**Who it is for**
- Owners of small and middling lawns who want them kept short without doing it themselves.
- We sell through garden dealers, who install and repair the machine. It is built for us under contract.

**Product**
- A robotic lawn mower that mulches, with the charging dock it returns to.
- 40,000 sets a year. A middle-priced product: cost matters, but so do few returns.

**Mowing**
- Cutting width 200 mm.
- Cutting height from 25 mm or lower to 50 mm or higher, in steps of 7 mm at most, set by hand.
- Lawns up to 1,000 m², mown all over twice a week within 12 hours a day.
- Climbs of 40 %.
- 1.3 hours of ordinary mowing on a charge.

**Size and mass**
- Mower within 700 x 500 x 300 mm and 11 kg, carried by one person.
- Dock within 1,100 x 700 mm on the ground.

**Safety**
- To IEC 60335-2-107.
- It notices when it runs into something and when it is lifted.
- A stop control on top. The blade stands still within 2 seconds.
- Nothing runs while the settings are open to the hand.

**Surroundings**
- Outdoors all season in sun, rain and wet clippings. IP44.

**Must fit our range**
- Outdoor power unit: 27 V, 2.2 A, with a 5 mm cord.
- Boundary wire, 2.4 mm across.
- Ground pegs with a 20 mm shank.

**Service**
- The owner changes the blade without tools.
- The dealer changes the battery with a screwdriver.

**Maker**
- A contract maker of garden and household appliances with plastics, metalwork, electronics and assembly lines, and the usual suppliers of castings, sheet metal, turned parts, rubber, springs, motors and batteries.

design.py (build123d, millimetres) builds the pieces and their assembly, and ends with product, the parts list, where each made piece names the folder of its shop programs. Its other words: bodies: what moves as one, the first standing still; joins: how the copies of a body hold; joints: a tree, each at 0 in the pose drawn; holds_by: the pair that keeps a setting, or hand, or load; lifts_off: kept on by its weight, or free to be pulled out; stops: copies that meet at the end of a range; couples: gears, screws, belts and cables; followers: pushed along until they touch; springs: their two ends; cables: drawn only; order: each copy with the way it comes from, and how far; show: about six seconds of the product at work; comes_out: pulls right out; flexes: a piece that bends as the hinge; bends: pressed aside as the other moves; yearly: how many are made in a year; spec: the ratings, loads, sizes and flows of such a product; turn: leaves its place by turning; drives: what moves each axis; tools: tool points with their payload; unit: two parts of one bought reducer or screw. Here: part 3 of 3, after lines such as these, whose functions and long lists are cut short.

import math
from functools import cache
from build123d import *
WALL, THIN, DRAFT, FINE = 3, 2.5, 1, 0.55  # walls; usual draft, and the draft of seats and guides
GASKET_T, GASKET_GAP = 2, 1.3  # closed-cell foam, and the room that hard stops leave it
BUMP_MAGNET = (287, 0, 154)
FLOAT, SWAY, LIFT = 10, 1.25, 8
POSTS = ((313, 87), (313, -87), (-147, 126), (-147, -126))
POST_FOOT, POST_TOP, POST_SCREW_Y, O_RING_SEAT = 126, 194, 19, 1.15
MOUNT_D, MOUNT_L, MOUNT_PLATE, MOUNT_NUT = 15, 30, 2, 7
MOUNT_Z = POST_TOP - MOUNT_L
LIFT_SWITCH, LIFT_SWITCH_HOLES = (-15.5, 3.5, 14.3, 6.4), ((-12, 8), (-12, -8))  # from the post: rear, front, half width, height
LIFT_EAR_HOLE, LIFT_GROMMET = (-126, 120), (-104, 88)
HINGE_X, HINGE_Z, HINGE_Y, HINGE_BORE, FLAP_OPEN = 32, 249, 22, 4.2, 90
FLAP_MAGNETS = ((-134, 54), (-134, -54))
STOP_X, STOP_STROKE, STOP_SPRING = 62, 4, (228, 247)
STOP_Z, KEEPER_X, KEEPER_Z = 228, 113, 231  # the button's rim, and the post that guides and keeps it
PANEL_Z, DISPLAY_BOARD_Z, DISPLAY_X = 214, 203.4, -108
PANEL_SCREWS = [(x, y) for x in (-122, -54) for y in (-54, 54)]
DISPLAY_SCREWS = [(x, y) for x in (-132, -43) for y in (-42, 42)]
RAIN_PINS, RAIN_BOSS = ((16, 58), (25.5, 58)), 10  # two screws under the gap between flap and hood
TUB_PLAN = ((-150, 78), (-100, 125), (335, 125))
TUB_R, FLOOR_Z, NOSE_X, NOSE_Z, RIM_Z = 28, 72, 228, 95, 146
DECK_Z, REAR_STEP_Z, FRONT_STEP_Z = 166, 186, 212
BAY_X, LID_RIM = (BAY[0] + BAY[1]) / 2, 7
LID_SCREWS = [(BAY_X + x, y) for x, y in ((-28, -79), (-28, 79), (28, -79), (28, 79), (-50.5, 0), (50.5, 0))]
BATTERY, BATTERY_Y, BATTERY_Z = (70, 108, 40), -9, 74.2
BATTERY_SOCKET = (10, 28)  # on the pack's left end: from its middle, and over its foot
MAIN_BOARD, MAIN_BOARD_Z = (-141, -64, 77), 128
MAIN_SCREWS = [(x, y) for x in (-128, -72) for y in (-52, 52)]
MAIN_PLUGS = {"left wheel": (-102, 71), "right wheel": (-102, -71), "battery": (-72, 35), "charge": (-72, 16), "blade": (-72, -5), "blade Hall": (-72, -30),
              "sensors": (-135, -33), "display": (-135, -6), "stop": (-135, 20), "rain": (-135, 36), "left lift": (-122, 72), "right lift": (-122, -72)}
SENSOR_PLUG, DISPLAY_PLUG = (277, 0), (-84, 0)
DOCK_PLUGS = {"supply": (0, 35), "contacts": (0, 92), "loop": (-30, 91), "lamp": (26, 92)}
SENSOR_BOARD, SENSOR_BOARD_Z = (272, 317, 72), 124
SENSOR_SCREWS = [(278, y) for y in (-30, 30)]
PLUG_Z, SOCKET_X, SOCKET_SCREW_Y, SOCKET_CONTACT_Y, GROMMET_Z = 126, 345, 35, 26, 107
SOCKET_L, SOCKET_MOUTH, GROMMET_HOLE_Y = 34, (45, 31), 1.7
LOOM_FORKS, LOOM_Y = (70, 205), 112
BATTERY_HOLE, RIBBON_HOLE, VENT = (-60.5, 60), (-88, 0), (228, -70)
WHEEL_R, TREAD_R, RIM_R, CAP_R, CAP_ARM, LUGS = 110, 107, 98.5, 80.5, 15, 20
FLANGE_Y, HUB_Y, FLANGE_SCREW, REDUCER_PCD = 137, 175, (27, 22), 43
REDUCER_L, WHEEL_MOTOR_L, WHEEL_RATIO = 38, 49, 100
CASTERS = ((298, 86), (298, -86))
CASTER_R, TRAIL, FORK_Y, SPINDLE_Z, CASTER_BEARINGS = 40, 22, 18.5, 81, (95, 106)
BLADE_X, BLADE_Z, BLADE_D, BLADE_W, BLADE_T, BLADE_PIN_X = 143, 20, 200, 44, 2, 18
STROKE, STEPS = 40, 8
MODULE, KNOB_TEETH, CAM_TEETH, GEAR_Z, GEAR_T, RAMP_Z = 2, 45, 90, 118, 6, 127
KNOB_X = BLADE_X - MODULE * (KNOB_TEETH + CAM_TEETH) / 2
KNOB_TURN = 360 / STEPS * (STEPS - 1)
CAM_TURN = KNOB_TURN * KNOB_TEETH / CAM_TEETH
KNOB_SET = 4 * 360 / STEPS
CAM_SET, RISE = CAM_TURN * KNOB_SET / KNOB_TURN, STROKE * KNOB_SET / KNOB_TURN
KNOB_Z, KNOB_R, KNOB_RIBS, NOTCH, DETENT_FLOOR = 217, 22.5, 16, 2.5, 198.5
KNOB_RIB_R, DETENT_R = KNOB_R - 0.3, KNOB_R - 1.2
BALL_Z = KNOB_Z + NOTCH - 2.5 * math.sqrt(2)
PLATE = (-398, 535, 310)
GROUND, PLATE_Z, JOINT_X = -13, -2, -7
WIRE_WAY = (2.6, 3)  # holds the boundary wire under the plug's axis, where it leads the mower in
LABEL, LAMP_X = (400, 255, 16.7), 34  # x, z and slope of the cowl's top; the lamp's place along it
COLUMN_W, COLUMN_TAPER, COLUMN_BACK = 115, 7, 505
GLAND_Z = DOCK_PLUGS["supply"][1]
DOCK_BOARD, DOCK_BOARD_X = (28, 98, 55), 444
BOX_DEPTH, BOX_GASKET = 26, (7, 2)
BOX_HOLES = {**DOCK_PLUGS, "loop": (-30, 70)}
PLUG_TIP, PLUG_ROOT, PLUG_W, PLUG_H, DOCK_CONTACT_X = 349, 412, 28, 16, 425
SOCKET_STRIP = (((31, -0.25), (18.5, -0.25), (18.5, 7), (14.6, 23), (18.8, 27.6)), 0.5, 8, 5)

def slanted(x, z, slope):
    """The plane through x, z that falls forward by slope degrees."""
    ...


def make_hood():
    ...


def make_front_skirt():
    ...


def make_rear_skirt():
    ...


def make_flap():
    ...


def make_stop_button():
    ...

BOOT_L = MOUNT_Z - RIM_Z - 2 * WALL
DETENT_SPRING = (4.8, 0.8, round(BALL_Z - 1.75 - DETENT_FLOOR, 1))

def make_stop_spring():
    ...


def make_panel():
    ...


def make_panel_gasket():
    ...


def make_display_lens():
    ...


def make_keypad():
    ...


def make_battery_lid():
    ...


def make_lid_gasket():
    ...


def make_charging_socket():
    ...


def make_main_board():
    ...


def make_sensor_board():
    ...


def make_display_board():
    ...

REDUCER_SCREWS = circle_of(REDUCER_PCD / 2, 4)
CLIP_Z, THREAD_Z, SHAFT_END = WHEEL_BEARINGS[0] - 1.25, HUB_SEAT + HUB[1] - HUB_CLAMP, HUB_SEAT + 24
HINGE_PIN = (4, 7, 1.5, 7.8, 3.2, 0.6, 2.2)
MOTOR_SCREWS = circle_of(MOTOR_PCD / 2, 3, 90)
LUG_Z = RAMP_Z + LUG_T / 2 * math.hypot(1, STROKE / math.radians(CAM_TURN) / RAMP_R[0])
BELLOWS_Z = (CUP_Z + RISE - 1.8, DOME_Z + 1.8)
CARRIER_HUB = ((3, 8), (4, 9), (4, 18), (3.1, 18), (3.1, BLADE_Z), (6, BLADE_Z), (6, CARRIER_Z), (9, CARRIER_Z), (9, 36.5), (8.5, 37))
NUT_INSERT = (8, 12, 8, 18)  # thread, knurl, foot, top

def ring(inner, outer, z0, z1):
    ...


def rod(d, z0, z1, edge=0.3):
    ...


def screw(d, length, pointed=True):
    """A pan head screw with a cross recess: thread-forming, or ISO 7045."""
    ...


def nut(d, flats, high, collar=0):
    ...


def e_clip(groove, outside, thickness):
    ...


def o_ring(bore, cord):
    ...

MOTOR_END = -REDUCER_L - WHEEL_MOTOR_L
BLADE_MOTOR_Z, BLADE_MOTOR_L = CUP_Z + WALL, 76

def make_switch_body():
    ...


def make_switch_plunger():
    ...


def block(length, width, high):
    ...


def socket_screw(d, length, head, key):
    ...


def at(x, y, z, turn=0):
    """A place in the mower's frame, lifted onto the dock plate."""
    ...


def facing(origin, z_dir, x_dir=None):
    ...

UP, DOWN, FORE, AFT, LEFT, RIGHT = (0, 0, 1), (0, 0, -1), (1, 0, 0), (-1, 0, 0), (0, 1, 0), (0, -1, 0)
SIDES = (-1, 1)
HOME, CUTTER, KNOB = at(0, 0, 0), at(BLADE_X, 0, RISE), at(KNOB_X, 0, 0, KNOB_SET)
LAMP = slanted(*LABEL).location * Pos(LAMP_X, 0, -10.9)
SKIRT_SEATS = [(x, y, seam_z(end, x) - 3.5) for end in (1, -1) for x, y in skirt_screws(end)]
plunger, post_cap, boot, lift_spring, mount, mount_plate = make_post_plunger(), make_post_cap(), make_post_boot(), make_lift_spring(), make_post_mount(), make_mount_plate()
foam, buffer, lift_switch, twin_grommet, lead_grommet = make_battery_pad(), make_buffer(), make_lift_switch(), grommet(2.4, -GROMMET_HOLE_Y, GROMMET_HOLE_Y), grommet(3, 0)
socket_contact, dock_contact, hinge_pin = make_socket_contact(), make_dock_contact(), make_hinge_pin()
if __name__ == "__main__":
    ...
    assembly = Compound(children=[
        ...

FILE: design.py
        at(0, 0, FLOOR_Z - (GASKET_GAP + GASKET_T) / 2) * make_lid_gasket(),  # Lid gasket-1
        HOME * make_battery_lid(),  # Battery lid-1
        *[facing((x, y, FLOOR_Z - GASKET_GAP - WALL), DOWN) * screw(4.2, 16) for x, y in LID_SCREWS],  # Lid screw

        at(0, 0, MAIN_BOARD_Z) * make_main_board(),  # Main board-1
        *[at(x, y, MAIN_BOARD_Z + 1.6) * screw(2.9, 9.5) for x, y in MAIN_SCREWS],  # Main board screw
        at(0, 0, SENSOR_BOARD_Z) * make_sensor_board(),  # Sensor board-1
        *[at(x, y, SENSOR_BOARD_Z + 1.6) * screw(2.9, 9.5) for x, y in SENSOR_SCREWS],  # Sensor board screw
        facing((SOCKET_X, 0, PLUG_Z), FORE, LEFT) * make_charging_socket(),  # Charging socket-1
        *[facing((SOCKET_X, 0, PLUG_Z), (0, 0, -s), (0, s, 0)) * socket_contact for s in SIDES],  # Socket contact
        *[facing((SOCKET_X - SOCKET_STRIP[1], s * SOCKET_CONTACT_Y, PLUG_Z), AFT) * screw(2.9, 9.5) for s in SIDES],  # Socket contact screw
        *[facing((SOCKET_X + WALL, s * SOCKET_SCREW_Y, PLUG_Z), FORE) * screw(3.5, 13) for s in SIDES],  # Socket screw
        facing((TUB_PLAN[-1][0] - 1, 0, GROMMET_Z), FORE, LEFT) * twin_grommet,  # Grommet-1

        at(0, 0, REAR_STEP_Z + (GASKET_GAP - GASKET_T) / 2) * make_panel_gasket(),  # Panel gasket-1
        HOME * make_panel(),  # Panel-1
        *[facing((x, y, REAR_STEP_Z - WALL), DOWN) * screw(3.5, 13) for x, y in PANEL_SCREWS],  # Panel screw
        *[at(x, y, PANEL_Z - 2.2) * rod(6, 0, 2, 0.15) for x, y in FLAP_MAGNETS],  # Panel magnet
        at(DISPLAY_X, 0, PANEL_Z - 1.2) * make_display_lens(),  # Display lens-1
        at(0, 0, DISPLAY_BOARD_Z + 1.6) * make_keypad(),  # Keypad-1
        at(0, 0, DISPLAY_BOARD_Z) * make_display_board(),  # Display board-1
        at(DISPLAY_X, 0, DISPLAY_BOARD_Z + 1.6) * block(38, 66, 5),  # Display-1
        *[facing((x, y, DISPLAY_BOARD_Z), DOWN) * screw(2.9, 8) for x, y in DISPLAY_SCREWS],  # Display board screw
        at(STOP_X, 0, FRONT_STEP_Z) * make_switch_body(),  # Stop switch-1
        at(STOP_X, 0, FRONT_STEP_Z) * make_switch_plunger(),  # Switch plunger-1
        at(STOP_X, 0, FRONT_STEP_Z - WALL - 0.9) * ring(12, 19, 0, 1),  # Switch seal-1
        at(STOP_X, 0, FRONT_STEP_Z) * nut(12, 18, 6),  # Switch nut-1
        at(STOP_X, 0, STOP_SPRING[0]) * make_stop_spring(),  # Stop spring-1
        at(STOP_X, 0, 0) * make_stop_button(),  # Stop button-1
        at(KEEPER_X, 0, KEEPER_Z) * ring(4.3, 15, 0, 1),  # Keeper washer-1
        at(KEEPER_X, 0, KEEPER_Z + 1) * screw(4.2, 13),  # Keeper screw-1
        HOME * make_flap(),  # Flap-1
        *[at(x, y, PANEL_Z + 0.2) * rod(6, 0, 2, 0.15) for x, y in FLAP_MAGNETS],  # Flap magnet
        *[facing((HINGE_X, s * (HINGE_Y - 3.5), HINGE_Z), (0, s, 0)) * hinge_pin for s in SIDES],  # Hinge pin
        *[facing((HINGE_X, s * (HINGE_Y - 3.48 + HINGE_PIN[3]), HINGE_Z), (0, s, 0), UP) * e_clip(3.2, 7, 0.6) for s in SIDES],  # Hinge clip

        *[at(x, y, POST_FOOT) * plunger for x, y in POSTS],  # Post plunger
        *[at(x, y, POST_FOOT) * rod(8, 0, 3, 0.15) for x, y in POSTS],  # Lift magnet
        *[at(x, y, RIM_Z + WALL - O_RING_SEAT / 2) * o_ring(21, 1.5) for x, y in POSTS],  # Post O-ring
        *[at(x, y, POST_FOOT + 3) * lift_spring for x, y in POSTS],  # Lift spring
        *[at(x, y, RIM_Z + WALL) * post_cap for x, y in POSTS],  # Post cap
        *[at(x, y + s * POST_SCREW_Y, RIM_Z + 2 * WALL) * screw(3.5, 13) for x, y in POSTS for s in SIDES],  # Post screw
        *[at(x, y, RIM_Z + 2 * WALL) * boot for x, y in POSTS],  # Post boot
        *[at(x, y, MOUNT_Z) * mount for x, y in POSTS],  # Post mount
        *[at(x, y, MOUNT_Z) * mount_plate for x, y in POSTS],  # Mount foot
        *[facing((x, y, POST_TOP), DOWN) * mount_plate for x, y in POSTS],  # Mount head
        *[facing((x, y, MOUNT_Z - WALL), DOWN) * socket_screw(4, 8, 7, 3) for x, y in POSTS],  # Mount screw
        HOME * make_hood(),  # Hood-1
        *[at(x, y, POST_TOP + WALL) * ring(4.3, 9, 0, 0.5) for x, y in POSTS],  # Hood washer
        *[at(x, y, POST_TOP + WALL + 0.5) * screw(4, 8, False) for x, y in POSTS],  # Hood screw
        at(*BUMP_MAGNET) * rod(12, 0, 6, 0.15),  # Bump magnet-1
        HOME * make_front_skirt(),  # Front skirt-1
        HOME * make_rear_skirt(),  # Rear skirt-1
        *[facing(p, DOWN) * screw(3.5, 13) for p in SKIRT_SEATS],  # Skirt screw
    ])


def n(name, *numbers):
    """Copies of a piece by their numbers."""
    return [f"{name}-{k}" for k in numbers]


def every(name, count):
    return n(name, *range(1, count + 1))


def one(number, *names):
    """The copy of that number of several pieces."""
    return [f"{name}-{number}" for name in names]


def twin(k, name, each=2):
    """The copies that belong to the first (1) or second (2) of two like sub-assemblies."""
    return n(name, *range((k - 1) * each + 1, k * each + 1))


def p(x, y, z):
    return [x, y, z - GROUND]


def made(material, finish, *names, **more):
    return {name: {"folder": name.lower().replace(" ", "_"), "material": material, "finish": finish, **more} for name in names}


def bought(what, *names, **more):
    return {name: {"bought": what, **more} for name in names}


def rings(name, size, *grams):
    """The inner and outer ring of a sealed ball bearing."""
    return {f"{name} bearing {which}": {"bought": f"ball bearing {size}", "finish": "steel", "material": "bearing steel 100Cr6", "grams": mass}
            for which, mass in zip(("inner", "outer"), grams)}


def tapped(d, pitch, places, z0, z1, male=False):
    return [{"male": male, "d": d, "pitch": pitch, "from": [x, y, z0], "to": [x, y, z1]} for x, y in places]


def put(copies, way, travel=60):
    return {"put": [copies] if isinstance(copies, str) else copies, "from": way, "travel": travel}


def group(name, way, travel, *steps):
    return [{"group": name, "steps": [{"put": steps[0]}, *steps[1:]]}, put("@" + name, way, travel)]


def lead(d, finish, *stations):
    """A cable through stations (x, y, z), (x, y, z, direction) and the names of the bodies that carry them from there on."""
    body, points = "chassis", []
    for station in stations:
        if isinstance(station, str):
            body = station
        else:
            points.append((body, Vector(station[:3]), station[3:]))
    through = []
    for k, (body, point, way) in enumerate(points):
        chords = [(b[1] - a[1]).normalized() for a, b in zip(points[max(k - 1, 0):k + 1], points[max(k - 1, 0) + 1:k + 2])]
        through.append([body, [round(v, 2) for v in p(*point)], [round(v, 2) for v in (Vector(way[0]) if way else sum(chords, Vector())).normalized()]])
    return {"d": d, "finish": finish, "through": through}


def plug(name, aside=0):
    x, y = MAIN_PLUGS[name]
    return x, y + aside, PLUG_TOP, DOWN


def dock_plug(name, aside=0, high=8):
    y, z = DOCK_PLUGS[name]
    return DOCK_BOARD_X + high, y + aside, z, FORE


def out_of_box(name, aside=0):
    """Stations on both sides of a grommet in the dock's box."""
    y, z = BOX_HOLES[name]
    return [(DOCK_BOARD_X + BOX_DEPTH + x, y + aside, z, FORE) for x in (-6, 3)]


def service_loop(x, y, z, r, drop):
    """One flat turn to the left (r > 0) or right, in a lead that runs aft through x, y, z."""
    side = (0, math.copysign(1, r), 0)
    turn = ((0, 0, AFT), (-abs(r), r, side), (0, 2 * r, FORE), (abs(r), r, tuple(-v for v in side)), (0, 0, AFT))
    return [(x + a, y + b, z - drop * k / 4, way) for k, (a, b, way) in enumerate(turn)]


def loom(side, z):
    """Stations along a wall of the tub: through both forks and over the reducer."""
    return [*[(x, side * LOOM_Y, z, AFT) for x in LOOM_FORKS[::-1]], (0, side * LOOM_Y, z + 36, AFT)]


def wheel_drive(k):
    """The outboard bearing is pressed onto the shaft, and the inboard one last, backed by the spacer: no press load goes through the balls."""
    side = SIDES[k - 1]
    out, inward = (0, side, 0), (0, -side, 0)
    inner, outer = twin(k, "Wheel bearing inner"), twin(k, "Wheel bearing outer")
    shaft = group(f"shaft {k}", out, 90, n("Wheel shaft", k), put([inner[1], outer[1]], inward), put(n("Bearing spacer", k), inward))
    return group(f"drive {k}", out, 140, n("Drive flange", k), *shaft, put([inner[0], outer[0]], inward), put(n("Shaft clip", k), AFT), put(n("Carrier pin", k), FORE),
                 put(n("Lip seal", k), out), put(one(k, "Reducer case", "Planet carrier", "Wheel stator", "Wheel rotor"), inward),
                 put(twin(k, "Reducer washer", 4), out), put(twin(k, "Reducer screw", 4), out), put(n("Thrust washer", k), out), put(n("Drive pin", k), FORE),
                 put(n("Flange O-ring", k), inward, 110)) + [put(twin(k, "Flange screw", 4), out)]


def hood_post(k):
    return group(f"post {k}", UP, 60, n("Post plunger", k), *[put(copy, UP) for copy in one(k, "Lift spring", "Post cap", "Post boot")],
                 put(one(k, "Post mount", "Mount foot", "Mount head"), UP), put(n("Mount screw", k), DOWN), put(n("Lift magnet", k), DOWN))

def drive_wheel(k):
    out = (0, SIDES[k - 1], 0)
    return group(f"wheel {k}", out, 60, n("Wheel", k), put(n("Tyre", k), out)) + [put(copy, out) for copy in one(k, "Wheel washer", "Wheel nut", "Wheel cap")]


def caster_unit(k):
    inner, outer, spacers = twin(k, "Caster bearing inner"), twin(k, "Caster bearing outer"), twin(k, "Caster spacer")
    swivel = list(zip(twin(k, "Swivel bearing inner"), twin(k, "Swivel bearing outer")))
    roller = group(f"roller {k}", DOWN, 70, n("Caster wheel", k), put(n("Caster tyre", k), LEFT), put([inner[0], outer[0]], RIGHT), put([inner[1], outer[1]], LEFT))
    return [put(list(swivel[0]), DOWN), put(n("Swivel spacer", k), UP), put(list(swivel[1]), UP),
            *group(f"caster {k}", DOWN, 80, n("Caster fork", k), put(n("Caster spindle", k), DOWN, 90), *roller, put(spacers, DOWN),
                   put(n("Caster axle", k), RIGHT), put(n("Axle clip", k), AFT)),
            {"put": n("Spindle clip", k), "path": [[-16, 0, 0], [0, 0, 50]]}, put(n("Caster cap", k), UP)]


GREEN, BLACK, PALE, SLATE = "#1fb12d plastic", "#17181b plastic", "#cfd0d2 plastic", "#2b2c36 plastic"
GEARMOTOR = "brushless motor 18 V 20 W with Hall sensors and planetary gearbox 100:1"
BLADE_MOTOR = "brushless motor 18 V 60 W 4450 rpm with Hall sensors and two sealed bearings"
SWITCH = "sealed push switch M12 with a barbed stem, two break contacts, 24 V 1 A"
MOUNT = "rubber mount 15 x 30, 55 Shore A, with a bonded M4 nut plate at each end"
NAMES = {1: "right", 2: "left"}
CASTER_NAMES = {1: "left", 2: "right"}
PLUG_TOP = MAIN_BOARD_Z + 8
# Two tails, to which the boundary wire is spliced: one hangs from under the cowl onto the plate; the other runs under it along the plug's axis
WIRE_Z = GROUND + WIRE_WAY[1] - 1.2
BOUNDARY_WIRE = (((486, -36, 84), (476, -44, 118), (446, -50, 150), (416, -86, 198), (396, -101, 222), (385, -109.5, 226), (381, -114.5, 214), (385, -128, 189), (372, -148, 165),
                  (346, -175, 129), (322, -198, 80), (302, -216, 43), (273, -234, 16), (239, -247, 1.6), (187, -257, 1.3), (150, -252, 1.3), (74, -246, 1.3), (32, -235, 1.3), (-27, -212, 1.3)),
                 ((488, -16, 62), (COLUMN_BACK - 2, 0, 52, FORE), (COLUMN_BACK + 7, 0, 52, FORE), (534, -12, 36), (552, -12, 4), (PLATE[1] + 2, 0, WIRE_Z, AFT), (PLATE[0] + 2, 0, WIRE_Z, AFT)))
BACK_OUT = 300
ROLL = math.degrees(BACK_OUT / WHEEL_R)

product = {
    "name": "Robotic lawn mower with charging dock",
    "yearly": 40000,
    "pieces": {
        **made("ASA", GREEN, "Hood", "Dock cowl"),
        **made("PP", BLACK, "Front skirt", "Rear skirt", "Dock column"),
        **made("PP", SLATE, "Front plate", "Rear plate"),
        **made("PP-GF30", BLACK, "Tub", "Cover", "Battery lid", "Blade shield"),
        **made("PP", BLACK, "Wheel"),
        **made("ASA", PALE, "Wheel cap", "Panel"),
        **made("ASA", "#d9261c plastic", "Stop button"),
        **made("acetal (POM)", BLACK, "Knob"),
        **made("PC", "#101014 plastic", "Flap"),
        **made("PC", "#1d2a2a plastic", "Dock lens"),
        **made("PC", "clear", "Display lens"),
        **made("PC-ABS V0", BLACK, "Dock box"),
        **made("PA6-GF30", BLACK, "Drive flange", "Caster fork", "Caster wheel", "Blade carrier", "Blade nut", "Charging socket", "Post cap"),
        **made("PA6-GF30", "dark grey plastic", "Motor cup", "Cup guide"),
        **made("acetal (POM)", "white plastic", "Cam ring", "Knob gear"),
        **made("PA6", "white plastic", "Post plunger"),
        **made("TPE", "black rubber", "Tyre", "Caster tyre", "Caster cap"),
        **made("rubber EPDM", "black rubber", "Bellows", "Post boot"),
        **made("foam", "black foam", "Seal", "Lid gasket", "Panel gasket", "Box gasket"),
        **made("silicone", "grey rubber", "Keypad"),
        **made("foam", "grey foam", "Battery pad"),
        **made("stainless steel 303", "stainless steel", "Wheel shaft", threads=tapped(8, 1.25, [(0, 0)], THREAD_Z + 2, SHAFT_END, True)),
        **made("stainless steel 304", "stainless steel", "Caster spindle", "Caster axle", "Hinge pin", "Lift spring", "Stop spring", "Detent spring"),
        **made("stainless steel 303", "stainless steel", "Carrier hub", threads=tapped(8, 1.25, [(0, 0)], CARRIER_HUB[0][1], CARRIER_HUB[2][1], True)),
        **made("steel C45", "zinc steel", "Blade"),
        **made("mild steel S235", "zinc steel", "Counterweight"),
        **made("phosphor bronze", "nickel", "Socket contact", flexible=True),
        **made("phosphor bronze", "nickel", "Dock contact"),
        **made("FR4", "green", "Main board", "Sensor board", "Display board", "Dock board"),
        **bought(GEARMOTOR, "Wheel stator", finish="blackened steel", material="steel", grams=230),
        **bought(GEARMOTOR, "Wheel rotor", finish="steel", material="steel", grams=70),
        **bought(GEARMOTOR, "Reducer case", finish="zinc steel", material="steel", grams=190, threads=tapped(3, 0.5, REDUCER_SCREWS, 0, -9)),
        **bought(GEARMOTOR, "Planet carrier", finish="steel", material="steel", grams=120),
        **bought(BLADE_MOTOR, "Blade stator", finish="aluminium", material="aluminium", grams=580, threads=tapped(4, 0.7, MOTOR_SCREWS, 0, 9)),
        **bought(BLADE_MOTOR, "Blade rotor", finish="steel", material="steel", grams=200),
        **bought(SWITCH, "Stop switch", finish=BLACK, material="PA6-GF30", grams=12, threads=tapped(12, 1, [(0, 0)], -WALL - 0.8, 12, True)),
        **bought(SWITCH, "Switch plunger", finish="white plastic", material="acetal (POM)", grams=3),
        **bought("ISO4035 M12x1", "Switch nut"),
        **bought("rubber sealing washer 12 x 19 x 1", "Switch seal", "Vent seal", finish="black rubber", material="rubber EPDM"),
        **bought(MOUNT, "Post mount", finish="black rubber", material="rubber CR"),
        **bought(MOUNT, "Mount foot", "Mount head", finish="stainless steel", material="stainless steel 304", threads=tapped(4, 0.7, [(0, 0)], 0, MOUNT_NUT)),
        **bought("push-in rubber buffer 20 x 25, 55 Shore A, with a stem for a hole of 8", "Buffer", finish="black rubber", material="rubber EPDM"),
        **bought("potted Hall switch with flange, 5 V 0.03 W, on at 35 mT and off at 25, with a 3-core lead", "Lift switch", finish=BLACK, material="PBT-GF30", grams=6),
        **bought("GLAND M12", "Cord gland", finish=BLACK),
        **bought("ISO4035 M12x1.5", "Gland nut", finish="stainless steel"),
        **bought("cased lithium-ion battery pack 5S2P, 18.5 V 4.5 Ah, with 20 A protection board, balancer, fuse, thermistor and keyed socket", "Battery",
                 finish="dark grey plastic", material="PC-ABS V0", grams=560),
        **bought("LCD module 128 x 64, 3.3 V 0.05 W", "Display", finish="#5a6a78 plastic", material="glass", grams=22),
        **rings("Wheel", "6001-2RS, 12 x 28 x 8", 6, 15),
        **rings("Swivel", "608-2RS, 8 x 22 x 7", 3, 9),
        **rings("Caster", "626-2RS, 6 x 19 x 6", 2, 6),
        **bought("shaft seal 17 x 30 x 7 NBR", "Lip seal", finish="black rubber", material="rubber NBR", grams=5),
        **bought("ORING 51x1.5", "Flange O-ring"),
        **bought("ORING 44x1.5", "Motor O-ring"),
        **bought("ORING 21x1.5", "Post O-ring"),
        **bought("ORING 14x2", "Knob O-ring"),
        **bought("cable grommet 10 with two holes of 2.4", "Grommet", "Box grommet", finish="black rubber", material="rubber EPDM", grams=1),
        **bought("cable grommet 10 x 5", "Battery grommet", "Supply grommet", finish="black rubber", material="rubber EPDM", grams=1),
        **bought("cable grommet 10 x 3", "Lift grommet", "Lamp grommet", finish="black rubber", material="rubber EPDM", grams=1),
        **bought("NYLON M3", "Reducer washer", "Electrode washer"),
        **bought("snap-in membrane vent 12", "Vent", finish="grey plastic", material="PA6", grams=2),
        **bought("nylon spacer 6.2 x 9 x 3", "Caster spacer", finish="white plastic", material="PA6"),
        **bought("nylon spacer 8.2 x 12 x 4", "Swivel spacer", finish="white plastic", material="PA6"),
        **bought("steel spacer 12.2 x 16 x 8", "Bearing spacer", finish="steel", material="steel"),
        **bought("DIN6799 10", "Shaft clip"),
        **bought("DIN6799 7", "Spindle clip"),
        **bought("DIN6799 5", "Axle clip", finish="stainless steel"),
        **bought("DIN6799 3.2", "Hinge clip", finish="stainless steel"),
        **bought("ISO2338 3x18", "Carrier pin"),
        **bought("ISO2338 4x30", "Drive pin"),
        **bought("washer ISO 7093 8.4 x 24 x 2", "Wheel washer", finish="stainless steel", material="stainless steel 304"),
        **bought("washer ISO 7093 13 x 37 x 3", "Thrust washer", finish="stainless steel", material="stainless steel 304"),
        **bought("DIN137 M4", "Hood washer", finish="stainless steel"),
        **bought("washer 4.3 x 15 x 1", "Cowl washer", "Keeper washer", finish="blackened steel", material="stainless steel 304"),
        **bought("flanged nylon-insert nut DIN 6926 M8", "Wheel nut", finish="stainless steel", material="stainless steel 304", threads=tapped(8, 1.25, [(0, 0)], 0, 9.4)),
        **bought("ISO10511 M3", "Electrode nut", finish="stainless steel"),
        **bought("knurled brass insert for moulding in, M8 x 10, 12 outside", "Nut insert", finish="brass", material="brass C360", threads=tapped(8, 1.25, [(0, 0)], *NUT_INSERT[2:])),
        **bought("LED 5", "Dock lamp", finish="red plastic"),
        **bought("BALL 5", "Detent ball"),
        **bought("MAGNET 6x2", "Flap magnet", "Panel magnet"),
        **bought("MAGNET 8x3", "Lift magnet"),
        **bought("MAGNET 12x6", "Bump magnet"),
        **bought("TAPPING 4.2x25", "Weight screw", finish="stainless steel"),
        **bought("TAPPING 4.2x16", "Cover screw", "Flange screw", "Guide screw", "Lid screw", finish="stainless steel"),
        **bought("TAPPING 4.2x13", "Column screw", "Knob screw", "Keeper screw", finish="stainless steel"),
        **bought("TAPPING 4.2x13", "Cowl screw", finish="blackened steel"),
        **bought("TAPPING 3.5x13", "Skirt screw", "Post screw", "Panel screw", "Socket screw", "Box screw", finish="stainless steel"),
        **bought("TAPPING 2.9x16", "Lift switch screw", finish="stainless steel"),
        **bought("TAPPING 2.9x9.5", "Main board screw", "Sensor board screw", "Dock board screw", "Dock contact screw", "Socket contact screw", finish="stainless steel"),
        **bought("TAPPING 2.9x8", "Display board screw", finish="stainless steel"),
        **bought("ISO7045 M3x16", "Rain electrode", finish="stainless steel"),
        **bought("ISO7045 M4x8", "Hood screw", finish="stainless steel"),
        # These come with a locking patch on the thread.
        **bought("ISO7045 M3x10", "Reducer screw", finish="stainless steel"),
        **bought("ISO7045 M4x12", "Motor screw", finish="stainless steel"),
        **bought("ISO4762 M4x8", "Mount screw", finish="stainless steel"),
    },
    "bodies": {
        "dock": [*one(1, "Rear plate", "Front plate", "Dock column", "Dock cowl", "Dock lens", "Dock lamp", "Dock board", "Cord gland", "Gland nut", "Dock box", "Box gasket",
                      "Supply grommet", "Lamp grommet"),
                 *[c for name in ("Dock contact", "Dock contact screw", "Cowl washer", "Cowl screw", "Box grommet") for c in every(name, 2)],
                 *[c for name in ("Dock board screw", "Column screw", "Box screw") for c in every(name, 4)]],
        "chassis": [*one(1, "Tub", "Seal", "Cover", "Vent", "Vent seal", "Bellows", "Cup guide", "Knob O-ring", "Detent spring", "Battery", "Lid gasket", "Battery lid", "Main board",
                         "Sensor board", "Charging socket", "Grommet", "Panel gasket", "Panel", "Display lens", "Keypad", "Display board", "Display", "Stop switch", "Switch nut", "Stop spring",
                         "Switch seal", "Battery grommet", "Keeper washer", "Keeper screw", "Counterweight"),
                    *[c for name in ("Rain electrode", "Drive flange", "Flange O-ring", "Wheel stator", "Reducer case", "Lip seal", "Caster cap", "Lift switch", "Lift grommet", "Battery pad",
                                     "Sensor board screw", "Socket contact", "Socket contact screw", "Socket screw", "Hinge pin", "Hinge clip", "Electrode washer",
                                     "Electrode nut", "Panel magnet", "Weight screw") for c in every(name, 2)],
                    *[c for name in ("Wheel bearing outer", "Swivel bearing outer", "Guide screw", "Lift switch screw", "Main board screw", "Panel screw", "Display board screw",
                                     "Lift spring", "Post cap", "Post O-ring", "Post boot") for c in every(name, 4)],
                    *every("Cover screw", 12), *every("Flange screw", 8), *every("Reducer screw", 8), *every("Reducer washer", 8), *every("Post screw", 8), *every("Lid screw", 6),
                    *every("Buffer", 3)],
        **{f"{side} wheel": one(k, "Wheel shaft", "Planet carrier", "Shaft clip", "Carrier pin", "Bearing spacer", "Thrust washer", "Drive pin", "Wheel", "Tyre", "Wheel washer",
                                "Wheel nut", "Wheel cap") + twin(k, "Wheel bearing inner") for k, side in NAMES.items()},
        **{f"{side} rotor": n("Wheel rotor", k) for k, side in NAMES.items()},
        **{f"{side} fork": one(k, "Caster fork", "Caster spindle", "Swivel spacer", "Spindle clip", "Caster axle", "Axle clip") + twin(k, "Swivel bearing inner") + twin(k, "Caster bearing inner")
           + twin(k, "Caster spacer") for k, side in CASTER_NAMES.items()},
        **{f"{side} caster": one(k, "Caster wheel", "Caster tyre") + twin(k, "Caster bearing outer") for k, side in CASTER_NAMES.items()},
        "knob": one(1, "Knob gear", "Knob", "Knob screw"),
        "detent": ["Detent ball-1"],
        "cam": ["Cam ring-1"],
        "cutter": one(1, "Motor cup", "Motor O-ring", "Blade stator", "Blade shield") + every("Motor screw", 3),
        "blade": one(1, "Blade rotor", "Carrier hub", "Blade carrier", "Blade", "Blade nut", "Nut insert"),
        "plungers": [c for name in ("Post plunger", "Lift magnet", "Mount screw", "Mount foot", "Post mount") for c in every(name, 4)],
        "hood": one(1, "Hood", "Bump magnet", "Front skirt", "Rear skirt") + every("Mount head", 4) + every("Hood washer", 4) + every("Hood screw", 4) + every("Skirt screw", len(SKIRT_SEATS)),
        "flap": ["Flap-1", *every("Flap magnet", 2)],
        "button": one(1, "Stop button", "Switch plunger"),
    },
    "joins": [
        ["Front plate-1", "Rear plate-1", "rests"],  # on four tongues, whose pegs take the wheels' push
        ["Dock lens-1", "Dock cowl-1", "glue"], ["Dock lamp-1", "Dock lens-1", "glue"], ["Display lens-1", "Panel-1", "glue"], ["Display-1", "Display board-1", "solder"],
        *[[c, "Cover-1", "snap"] for c in ("Vent-1", *every("Lift grommet", 2))], ["Grommet-1", "Tub-1", "snap"], ["Battery grommet-1", "Tub-1", "snap"],
        *[[c, "Dock box-1", "snap"] for c in ("Supply grommet-1", "Lamp grommet-1", *every("Box grommet", 2))],
        ["Blade carrier-1", "Carrier hub-1", "overmould"], ["Blade nut-1", "Nut insert-1", "overmould"], ["Carrier hub-1", "Blade rotor-1", "press"],
        ["Stop button-1", "Switch plunger-1", "press"], ["Bump magnet-1", "Hood-1", "glue"],
        *[[*one(k, "Lift magnet", "Post plunger"), "glue"] for k in (1, 2, 3, 4)], *[[c, "Tub-1", "press"] for c in every("Buffer", 3)],
        *[[*one(k, "Post boot", "Post cap"), "snap"] for k in (1, 2, 3, 4)],
        *[join for k in (1, 2) for join in (
            [*one(k, "Tyre", "Wheel"), "overmould"], [*one(k, "Caster tyre", "Caster wheel"), "overmould"], [*one(k, "Wheel cap", "Wheel"), "snap"],
            [*one(k, "Carrier pin", "Wheel shaft"), "press"], [*one(k, "Drive pin", "Wheel shaft"), "press"], [*one(k, "Lip seal", "Drive flange"), "press"],
            [*one(k, "Caster spindle", "Caster fork"), "press"], [f"Caster cap-{k}", "Tub-1", "press"],
            [f"Flap magnet-{k}", "Flap-1", "glue"], [f"Panel magnet-{k}", "Panel-1", "glue"], [f"Battery pad-{k}", "Battery-1", "glue"],
            *[[c, f"Drive flange-{k}", "press"] for c in twin(k, "Wheel bearing outer")], *[[c, f"Wheel shaft-{k}", "press"] for c in twin(k, "Wheel bearing inner")],
            *[[c, "Tub-1", "press"] for c in twin(k, "Swivel bearing outer")], *[[c, f"Caster wheel-{k}", "press"] for c in twin(k, "Caster bearing outer")])],
    ],
    "joints": [
        {"name": "travel", "type": "slide", "on": "dock", "moves": "chassis", "at": p(PLUG_TIP + 12, 0, PLUG_Z), "axis": AFT, "range": [0, 350], "lifts_off": True, "comes_out": True},
        *[{"name": f"{side} {what}", "type": "hinge", "on": "chassis", "moves": f"{side} {what}", "at": p(0, SIDES[k - 1] * y, WHEEL_R), "axis": LEFT}
          for k, side in NAMES.items() for what, y in (("wheel", FLANGE_Y + 12), ("rotor", FLANGE_Y + MOTOR_END + 25))],
        *[{"name": f"{side} swivel", "type": "hinge", "on": "chassis", "moves": f"{side} fork", "at": p(*CASTERS[k - 1], CASTER_BEARINGS[1]), "axis": UP} for k, side in CASTER_NAMES.items()],
        *[{"name": f"{side} caster", "type": "hinge", "on": f"{side} fork", "moves": f"{side} caster", "at": p(CASTERS[k - 1][0] - TRAIL, CASTERS[k - 1][1], CASTER_R), "axis": LEFT}
          for k, side in CASTER_NAMES.items()],
        {"name": "knob", "type": "hinge", "on": "chassis", "moves": "knob", "at": p(KNOB_X, 0, FRONT_STEP_Z), "axis": UP, "range": [-KNOB_SET, KNOB_TURN - KNOB_SET], "holds_by": ["Detent ball-1", "Knob-1"]},
        {"name": "detent", "type": "slide", "on": "chassis", "moves": "detent", "at": p(KNOB_X - DETENT_R, 0, BALL_Z), "axis": UP, "range": [-2, 0.1]},
        {"name": "cam", "type": "hinge", "on": "chassis", "moves": "cam", "at": p(BLADE_X, 0, GEAR_Z + 3), "axis": UP, "range": [CAM_SET - CAM_TURN, CAM_SET]},
        {"name": "height", "type": "slide", "on": "chassis", "moves": "cutter", "at": p(BLADE_X, 0, LUG_Z + RISE), "axis": UP, "range": [-RISE, STROKE - RISE]},
        {"name": "blade", "type": "hinge", "on": "cutter", "moves": "blade", "at": p(BLADE_X, 0, BLADE_MOTOR_Z + RISE + 5), "axis": UP},
        {"name": "hood lift", "type": "slide", "on": "chassis", "moves": "plungers", "at": p(*POSTS[0], RIM_Z), "axis": UP, "range": [0, LIFT], "holds_by": "hand"},
        {"name": "hood float", "type": "turn-slide", "on": "plungers", "moves": "hood", "at": p(*POSTS[2], MOUNT_Z + MOUNT_L / 2), "axis": FORE, "about": UP,
         "range": {"slide": [-FLOAT, FLOAT], "turn": [-SWAY, SWAY]}, "holds_by": "load", "flexes": "Post mount-3"},
        {"name": "flap", "type": "hinge", "on": "chassis", "moves": "flap", "at": p(HINGE_X, 0, HINGE_Z), "axis": LEFT, "range": [0, FLAP_OPEN], "holds_by": "hand"},
        {"name": "stop", "type": "slide", "on": "chassis", "moves": "button", "at": p(STOP_X, 0, FRONT_STEP_Z + 5), "axis": DOWN, "range": [0, STOP_STROKE]},
    ],
    "stops": [
        {"joint": "travel", "at": 0, "between": ["Charging socket-1", "Dock column-1"]},
        {"joint": "flap", "at": 0, "between": ["Flap-1", "Panel-1"]}, {"joint": "flap", "at": FLAP_OPEN, "between": ["Flap-1", "Cover-1"]},
        {"joint": "hood lift", "at": 0, "between": ["Post plunger-1", "Cover-1"]}, {"joint": "hood lift", "at": LIFT, "between": ["Post plunger-1", "Post cap-1"]},
        {"joint": "stop", "at": 0, "between": ["Switch plunger-1", "Stop switch-1"]}, {"joint": "stop", "at": STOP_STROKE, "between": ["Stop button-1", "Cover-1"]},
        *[{"joint": "knob", "at": end - KNOB_SET, "between": ["Cam ring-1", "Motor cup-1"]} for end in (0, KNOB_TURN)],
    ],
    "couples": [
        *[{"follows": f"{side} rotor", "drive": f"{side} wheel", "ratio": WHEEL_RATIO, "between": one(k, "Wheel rotor", "Planet carrier"), "unit": True} for k, side in NAMES.items()],
        {"follows": "cam", "drive": "knob", "ratio": -KNOB_TEETH / CAM_TEETH, "between": ["Cam ring-1", "Knob gear-1"]},
    ],
    "followers": [
        {"joint": "height", "between": ["Motor cup-1", "Cam ring-1"], "toward": -1},
        {"joint": "detent", "between": ["Detent ball-1", "Knob-1"], "toward": 1},
        {"joint": "stop", "between": ["Stop button-1", "Flap-1"], "toward": -1},
    ],
    "bends": [*[one(k, "Socket contact", "Dock contact") for k in (1, 2)], ["Buffer-1", "Hood-1"], ["Buffer-2", "Hood-1"], ["Buffer-3", "Rear skirt-1"]],
    "springs": [
        *[spring for k, (x, y) in enumerate(POSTS, 1) for spring in (
            {"copy": f"Post mount-{k}", "from": ["plungers", p(x, y, MOUNT_Z + MOUNT_PLATE)], "to": ["hood", p(x, y, POST_TOP - MOUNT_PLATE)]},
            {"copy": f"Post boot-{k}", "from": ["chassis", p(x, y, RIM_Z + 2 * WALL)], "to": ["plungers", p(x, y, RIM_Z + 2 * WALL + BOOT_L)]},
            {"copy": f"Lift spring-{k}", "from": ["plungers", p(x, y, POST_FOOT + 3)], "to": ["chassis", p(x, y, RIM_Z + WALL)]})],
        {"copy": "Stop spring-1", "from": ["chassis", p(STOP_X, 0, STOP_SPRING[0])], "to": ["button", p(STOP_X, 0, STOP_SPRING[1])]},
        {"copy": "Detent spring-1", "from": ["chassis", p(KNOB_X - DETENT_R, 0, DETENT_FLOOR)], "to": ["detent", p(KNOB_X - DETENT_R, 0, DETENT_FLOOR + DETENT_SPRING[2])]},
        {"copy": "Bellows-1", "from": ["cutter", p(BLADE_X, 0, BELLOWS_Z[0])], "to": ["chassis", p(BLADE_X, 0, BELLOWS_Z[1])]},
    ],
    # Wheels: 20 W at 3,800 rpm through 100:1 at 60 %. Blade: 60 W, direct. All three are braked by shorting their windings.
    "drives": [
        *[{"joint": f"{side} wheel", "by": one(k, "Wheel stator", "Wheel rotor"), "rated": 3, "peak": 5, "speed": 228} for k, side in NAMES.items()],
        {"joint": "blade", "by": ["Blade stator-1", "Blade rotor-1"], "rated": 0.13, "peak": 0.26, "speed": 4450 * 6},
    ],
    "tools": [{"on": "Blade-1", "at": p(BLADE_X, 0, BLADE_Z + RISE), "payload_kg": 0}],
    # Rails
    #   27 V, 2.2 A      outdoor power unit (left out) to the dock board's supply plug, fused 3 A
    #   21 V, 2 A        dock board's charger, whose controller holds the current down. A MOSFET makes the contacts live only while they find the mower's
    #                    signature resistor; a second one on the main board lets the charge in only between 0 and 45 C and until the pack is full
    #   18.5 V, 15 A     cased pack 5S2P, 83 Wh, through two pins a pole, a 15 A fuse and the 16 A stop relay to the three bridges (6.8 A, 12.6 A peak).
    #                    A resistor charges their capacitors before the relay closes, and keeps their gates alive while it is open
    #   18.5 V, 0.3 A    behind the main switch, a latching MOSFET: the on key or the dock turns it on, the controller off; off, the pack feeds nothing
    #   5 V, 0.3 A       step-down converter on the main board, for the motors' Hall sensors and the rear lift switches
    #   3.3 V, 0.15 A    regulator on the main board, for the controller, the sensor board and the display board
    # Loads and inputs
    #   wheel motors     a DRV8313 each, 1.4 A, 2.3 A peak; one 8-core cable with the phases and the Hall sensors. The controller clears an overcurrent
    #                    trip by the enable line
    #   blade motor      three BTN8982 half bridges, 4 A, 8 A peak; a 3-core cable, and a 5-core cable for the Hall sensors
    #   brakes           the bridges short the windings whenever their inputs are low
    #   stop switch      4-core cable: one contact drops the relay; the other shuts the gates before all nine bridge inputs, which brakes, and tells the
    #                    controller, which restarts only on a key. The open flap holds the switch down
    #   sensor board     two wire coils, two front lift and two bump sensors to analogue inputs; 8-core cable
    #   rear lift        two Hall switches, a 3-core lead each, to digital inputs
    #   display board    display and keys on I2C, and the on key's own line; 6-core ribbon
    #   rain electrodes  two wires to an analogue input
    #   boundary wire    a DRV8870 on the dock board; the dock's lamp on a 2-core cable
    "cables": [
        # Each wheel motor's lead leaves the end of its can, and so goes through the port ahead of it.
        *[lead(4.5, "black rubber", (-10, s * (FLANGE_Y + MOTOR_END), 102, (0, -s, 0)), (-25, s * 35, 102, AFT), (-40, s * 50, 102, (0, s, 0)), (-41, s * 68, 120, UP),
               (-66, s * 76, 153, AFT), (-85, s * 73, 153, AFT), plug(f"{side} wheel")) for s, side in zip(SIDES, NAMES.values())],
        *[lead(d, finish, "cutter", (BLADE_X + 8, y, BLADE_MOTOR_Z + BLADE_MOTOR_L + RISE, UP), (BLADE_X + 16, y, 162), "chassis", (BLADE_X + 2, y, 194), (112, y, 204, AFT),
               (80, y - 12, 196), (50, y - 18, 170), (8, y - 18, 154), (-30, (y + MAIN_PLUGS[name][1]) / 2 - 10, 156), (-56, MAIN_PLUGS[name][1], 156, AFT), plug(name))
          for d, finish, y, name in ((4.5, "black rubber", -6, "blade"), (3, "grey rubber", -13, "blade Hall"))],
        # The battery's lead lies in a loop, so that the pack comes out far enough to be unplugged.
        lead(5, "black rubber", (BAY_X + BATTERY_SOCKET[0], BATTERY_Y + BATTERY[1] / 2 - 10, BATTERY_Z + BATTERY_SOCKET[1], LEFT), (BAY_X + BATTERY_SOCKET[0], 44, 103, LEFT),
             (-98, 60, 109, AFT), (-110, 60, 109.5, AFT), (-126, 60, 93.5, DOWN), (-110, 60, 77.5, FORE), (-77, 60, 77.5, FORE), (*BATTERY_HOLE, 94, UP), (*BATTERY_HOLE, 137, UP),
             (-66, 47.5, 151), plug("battery")),
        lead(3.5, "grey rubber", (SENSOR_BOARD[0] + 1, 0, SENSOR_BOARD_Z + 4.2, AFT), (254, -22, 128), (246, -70, 120), (226, -106, 108), *loom(-1, 106), (-34, -90, 154), (-70, -54, 160),
             (-120, -36, 156), plug("sensors")),
        *[lead(2.4, finish, (SOCKET_X - 1.2, s * (SOCKET_CONTACT_Y + 3), PLUG_Z - 4, DOWN), (344, s * 27, 112), (350, s * 17, 104), (348, s * 5, 106), (338, s * GROMMET_HOLE_Y, GROMMET_Z, AFT),
               (326, s * GROMMET_HOLE_Y, GROMMET_Z, AFT), (268, 12, 108 + s * 1.3), (246, 70, 108 + s * 1.3), (226, 106, 107 + s * 1.3), *loom(1, 106 + s * 1.3), (-40, 92, 152 + s * 1.3),
               (-48, 40, 158 + s * 1.3), (-60, 20 + s * 0.9, 156 + s * 1.3), plug("charge", s * 1.25))
          for s, finish in zip(SIDES, ("black rubber", "red rubber"))],
        # The cover's leads lie in folds and loops, so that they are plugged in while it stands 130 over the rim.
        *[lead(1.4, "grey rubber", (DISPLAY_PLUG[0], y, DISPLAY_BOARD_Z - 6.5, DOWN), (DISPLAY_PLUG[0], y, 185, DOWN), (-76, y, 177, FORE), (-24, y, 177, FORE), (-17, y, 170, DOWN),
               (-24, y, 163, AFT), (-120, y + MAIN_PLUGS["display"][1], 160, AFT), plug("display", y)) for y in range(-5, 6, 2)],
        lead(3, "red rubber", (STOP_X, 0, FRONT_STEP_Z - 26, DOWN), (46, 16, 170), (8, 20, 170, AFT), *service_loop(-100, 20, 177, 16, 8), (-124, 20, 160), plug("stop")),
        *[lead(1.4, "blue rubber", (x, y, FRONT_STEP_Z - 15.5, DOWN), (x - 16, y, 182 - 2 * k), *service_loop(-42, y, 179 - 2 * k, -16, 8), (-104, y, 164 - 2 * k), (-128, 44 - 3 * k, 157 - 2 * k),
               plug("rain", 1 - 2 * k)) for k, (x, y) in enumerate(RAIN_PINS)],
        *[lead(3, "black rubber", (POSTS[2][0] + LIFT_SWITCH[1], s * 122, POST_FOOT - WALL - LIFT_SWITCH[3] / 2, FORE), *[(x, s * y, *rest) for x, y, *rest in (
            (-137, 121, 120, FORE), (*LIFT_EAR_HOLE, 131, UP), (*LIFT_EAR_HOLE, 163, UP), (-115, 104, 182), (*LIFT_GROMMET, 169, DOWN), (*LIFT_GROMMET, 158, DOWN), (-94, 92, 132),
            (-76, 100, 102), (-88, 100, 84, AFT), (-106, 96, 98), (-113, 93, 144, UP), (-117.5, 82, 155))], plug(f"{side} lift")) for s, side in zip(SIDES, NAMES.values())],
        *[lead(2.4, finish, "dock", dock_plug("contacts", s * 1.25), *out_of_box("contacts", s * GROMMET_HOLE_Y), (485, s * 8, 104), (473, s * 19, 118), (450, s * 25, 127),
               (DOCK_CONTACT_X + 8, s * 26, PLUG_Z + 4), (DOCK_CONTACT_X + 0.6, s * 26, PLUG_Z + 3.5, AFT)) for s, finish in zip(SIDES, ("black rubber", "red rubber"))],
        lead(3, "black rubber", "dock", dock_plug("lamp", high=1.6), *out_of_box("lamp"), (487, 28, 108), (472, 32, 136), (454, 30, 162), (432, 14, 200),
             (*(LAMP * Pos(0, 0, -4)).position, slanted(*LABEL).z_dir)),
        lead(5, "black rubber", "dock", dock_plug("supply"), (COLUMN_BACK + 14, 0, GLAND_Z, FORE), (542, 20, 18), (550, 64, GROUND + 2.5, LEFT)),
        *[lead(2.4, "#2f6b4a plastic", "dock", (DOCK_BOARD_X + 6, DOCK_PLUGS["loop"][0] + s * 2.5, DOCK_PLUGS["loop"][1] - 5, DOWN), *out_of_box("loop", s * GROMMET_HOLE_Y), *stations)
          for s, stations in zip(SIDES, BOUNDARY_WIRE)],
    ],
    "order": [
        {"put": ["Rear plate-1"]}, put("Front plate-1", UP),
        *group("column", UP, 90, ["Dock column-1"], *[put(n("Dock contact", k), (1, side / 100, 0), 160) for k, side in enumerate(SIDES, 1)],
               put(every("Dock contact screw", 2), FORE, 90), put("Dock board-1", FORE, 90), put(every("Dock board screw", 4), FORE, 90),
               put("Box gasket-1", FORE, 90), *group("box", FORE, 90, ["Dock box-1"], put(["Supply grommet-1", "Lamp grommet-1", *every("Box grommet", 2)], FORE)),
               put(every("Box screw", 4), FORE, 90)),
        put(every("Column screw", 4), UP, 200), put("Cord gland-1", UP, 120), put("Gland nut-1", FORE),
        *group("cowl", UP, 240, ["Dock cowl-1"], put("Dock lens-1", (0.29, 0, 0.96)), put("Dock lamp-1", (-0.287, 0, -0.958), 30)),
        *[put(copy, (0, side, 0)) for k, side in enumerate(SIDES, 1) for copy in one(k, "Cowl washer", "Cowl screw")],
        *group("mower", AFT, 820, ["Tub-1"], *caster_unit(1), *caster_unit(2), *wheel_drive(1), *wheel_drive(2),
               put("Bellows-1", UP, 120), put("Cup guide-1", UP), put(every("Guide screw", 4), UP, 90), put("Cam ring-1", UP, 80), put("Knob gear-1", UP, 80),
               *group("cup", UP, 150, ["Motor cup-1"], put("Motor O-ring-1", UP, 150), put(one(1, "Blade stator", "Blade rotor"), UP, 150)), put("Blade shield-1", DOWN, 80), put(every("Motor screw", 3), DOWN),
               *group("carrier", DOWN, 40, ["Carrier hub-1"], put("Blade carrier-1", UP)),
               put("Battery grommet-1", UP), put("Main board-1", UP), put(every("Main board screw", 4), UP), put("Sensor board-1", UP), put(every("Sensor board screw", 2), UP), put("Grommet-1", FORE),
               *group("socket", FORE, 60, ["Charging socket-1"], put(every("Socket contact", 2), AFT), put(every("Socket contact screw", 2), AFT)), put(every("Socket screw", 2), FORE),
               put(n("Buffer", 1, 2), FORE), put("Buffer-3", AFT), put("Seal-1", UP),
               *group("cover", UP, 130, ["Cover-1"], put(["Vent seal-1", *every("Electrode washer", 2)], UP), put(["Vent-1", *every("Rain electrode", 2)], UP),
                      put(every("Electrode nut", 2), DOWN, 80),
                      put("Switch seal-1", DOWN, 90), put(one(1, "Stop switch", "Switch plunger"), DOWN, 130), put("Switch nut-1", UP),
                      put("Panel gasket-1", UP),
                      *group("panel", UP, 60, ["Panel-1"], put(["Display lens-1", *every("Panel magnet", 2)], UP), put("Keypad-1", DOWN),
                             *group("display", DOWN, 40, ["Display board-1"], put("Display-1", UP)), put(every("Display board screw", 4), DOWN)),
                      put(every("Panel screw", 4), DOWN),
                      put(every("Lift grommet", 2), UP), put(every("Lift switch", 2), DOWN), put(every("Lift switch screw", 4), DOWN),
                      put(every("Post O-ring", 4), UP), *[step for k in (1, 2, 3, 4) for step in hood_post(k)], put(every("Post screw", 8), UP, 80)),
               put(every("Cover screw", 12), UP), *[put(copy, UP) for copy in one(1, "Knob O-ring", "Detent spring", "Detent ball", "Knob", "Knob screw", "Stop spring", "Stop button",
                                                                                       "Keeper washer", "Keeper screw")],
               *group("battery", DOWN, 80, ["Battery-1"], put("Battery pad-1", AFT), put("Battery pad-2", FORE)),
               put("Lid gasket-1", DOWN), put("Battery lid-1", DOWN), put(every("Lid screw", 6), DOWN), put("Counterweight-1", DOWN), put(every("Weight screw", 2), DOWN),
               *drive_wheel(1), *drive_wheel(2),
               put("Blade-1", DOWN), *group("nut", DOWN, 60, ["Nut insert-1"], put("Blade nut-1", UP)),
               *group("hood", UP, 240, ["Hood-1"], put("Bump magnet-1", DOWN, 80), put(["Front skirt-1", "Rear skirt-1"], DOWN), put(every("Skirt screw", len(SKIRT_SEATS)), DOWN, 110)),
               put(every("Hood washer", 4), UP, 80), put(every("Hood screw", 4), UP, 80), *group("flap", UP, 80, ["Flap-1"], put(every("Flap magnet", 2), DOWN)),
               *[{"put": n("Hinge pin", k), "path": [[0, -side * 11, 0], [9.5, 0, 0], [0, 0, 50]]} for k, side in enumerate(SIDES, 1)],
               *[{"put": n("Hinge clip", k), "path": [[0, 0, -22], [0, side * 28, 0], [0, 0, 70]]} for k, side in enumerate(SIDES, 1)]),
    ],
    "show": [
        {"move": {"flap": 80}, "seconds": 0.7},
        {"move": {"knob": 360 / STEPS - KNOB_SET}, "seconds": 0.9},
        {"move": {"flap": 0}, "seconds": 0.6},
        {"move": {"travel": BACK_OUT, "right wheel": -ROLL, "left wheel": -ROLL, "left swivel": 180, "right swivel": -180, "left caster": 430, "right caster": 430, "blade": -1440}, "seconds": 2, "steady": True},
        {"move": {"travel": 0, "right wheel": 0, "left wheel": 0, "left swivel": 0, "right swivel": 0, "left caster": 860, "right caster": 860, "blade": -2880}, "seconds": 2, "steady": True},
        {"move": {"hood float.slide": -6}, "seconds": 0.3},
        {"move": {"hood float.slide": 0}, "seconds": 0.3},
    ],
    "spec": {"grams": 12000, "volts": 18.5, "watts": 60, "ip": 44, "run_hours": 1.3},
}
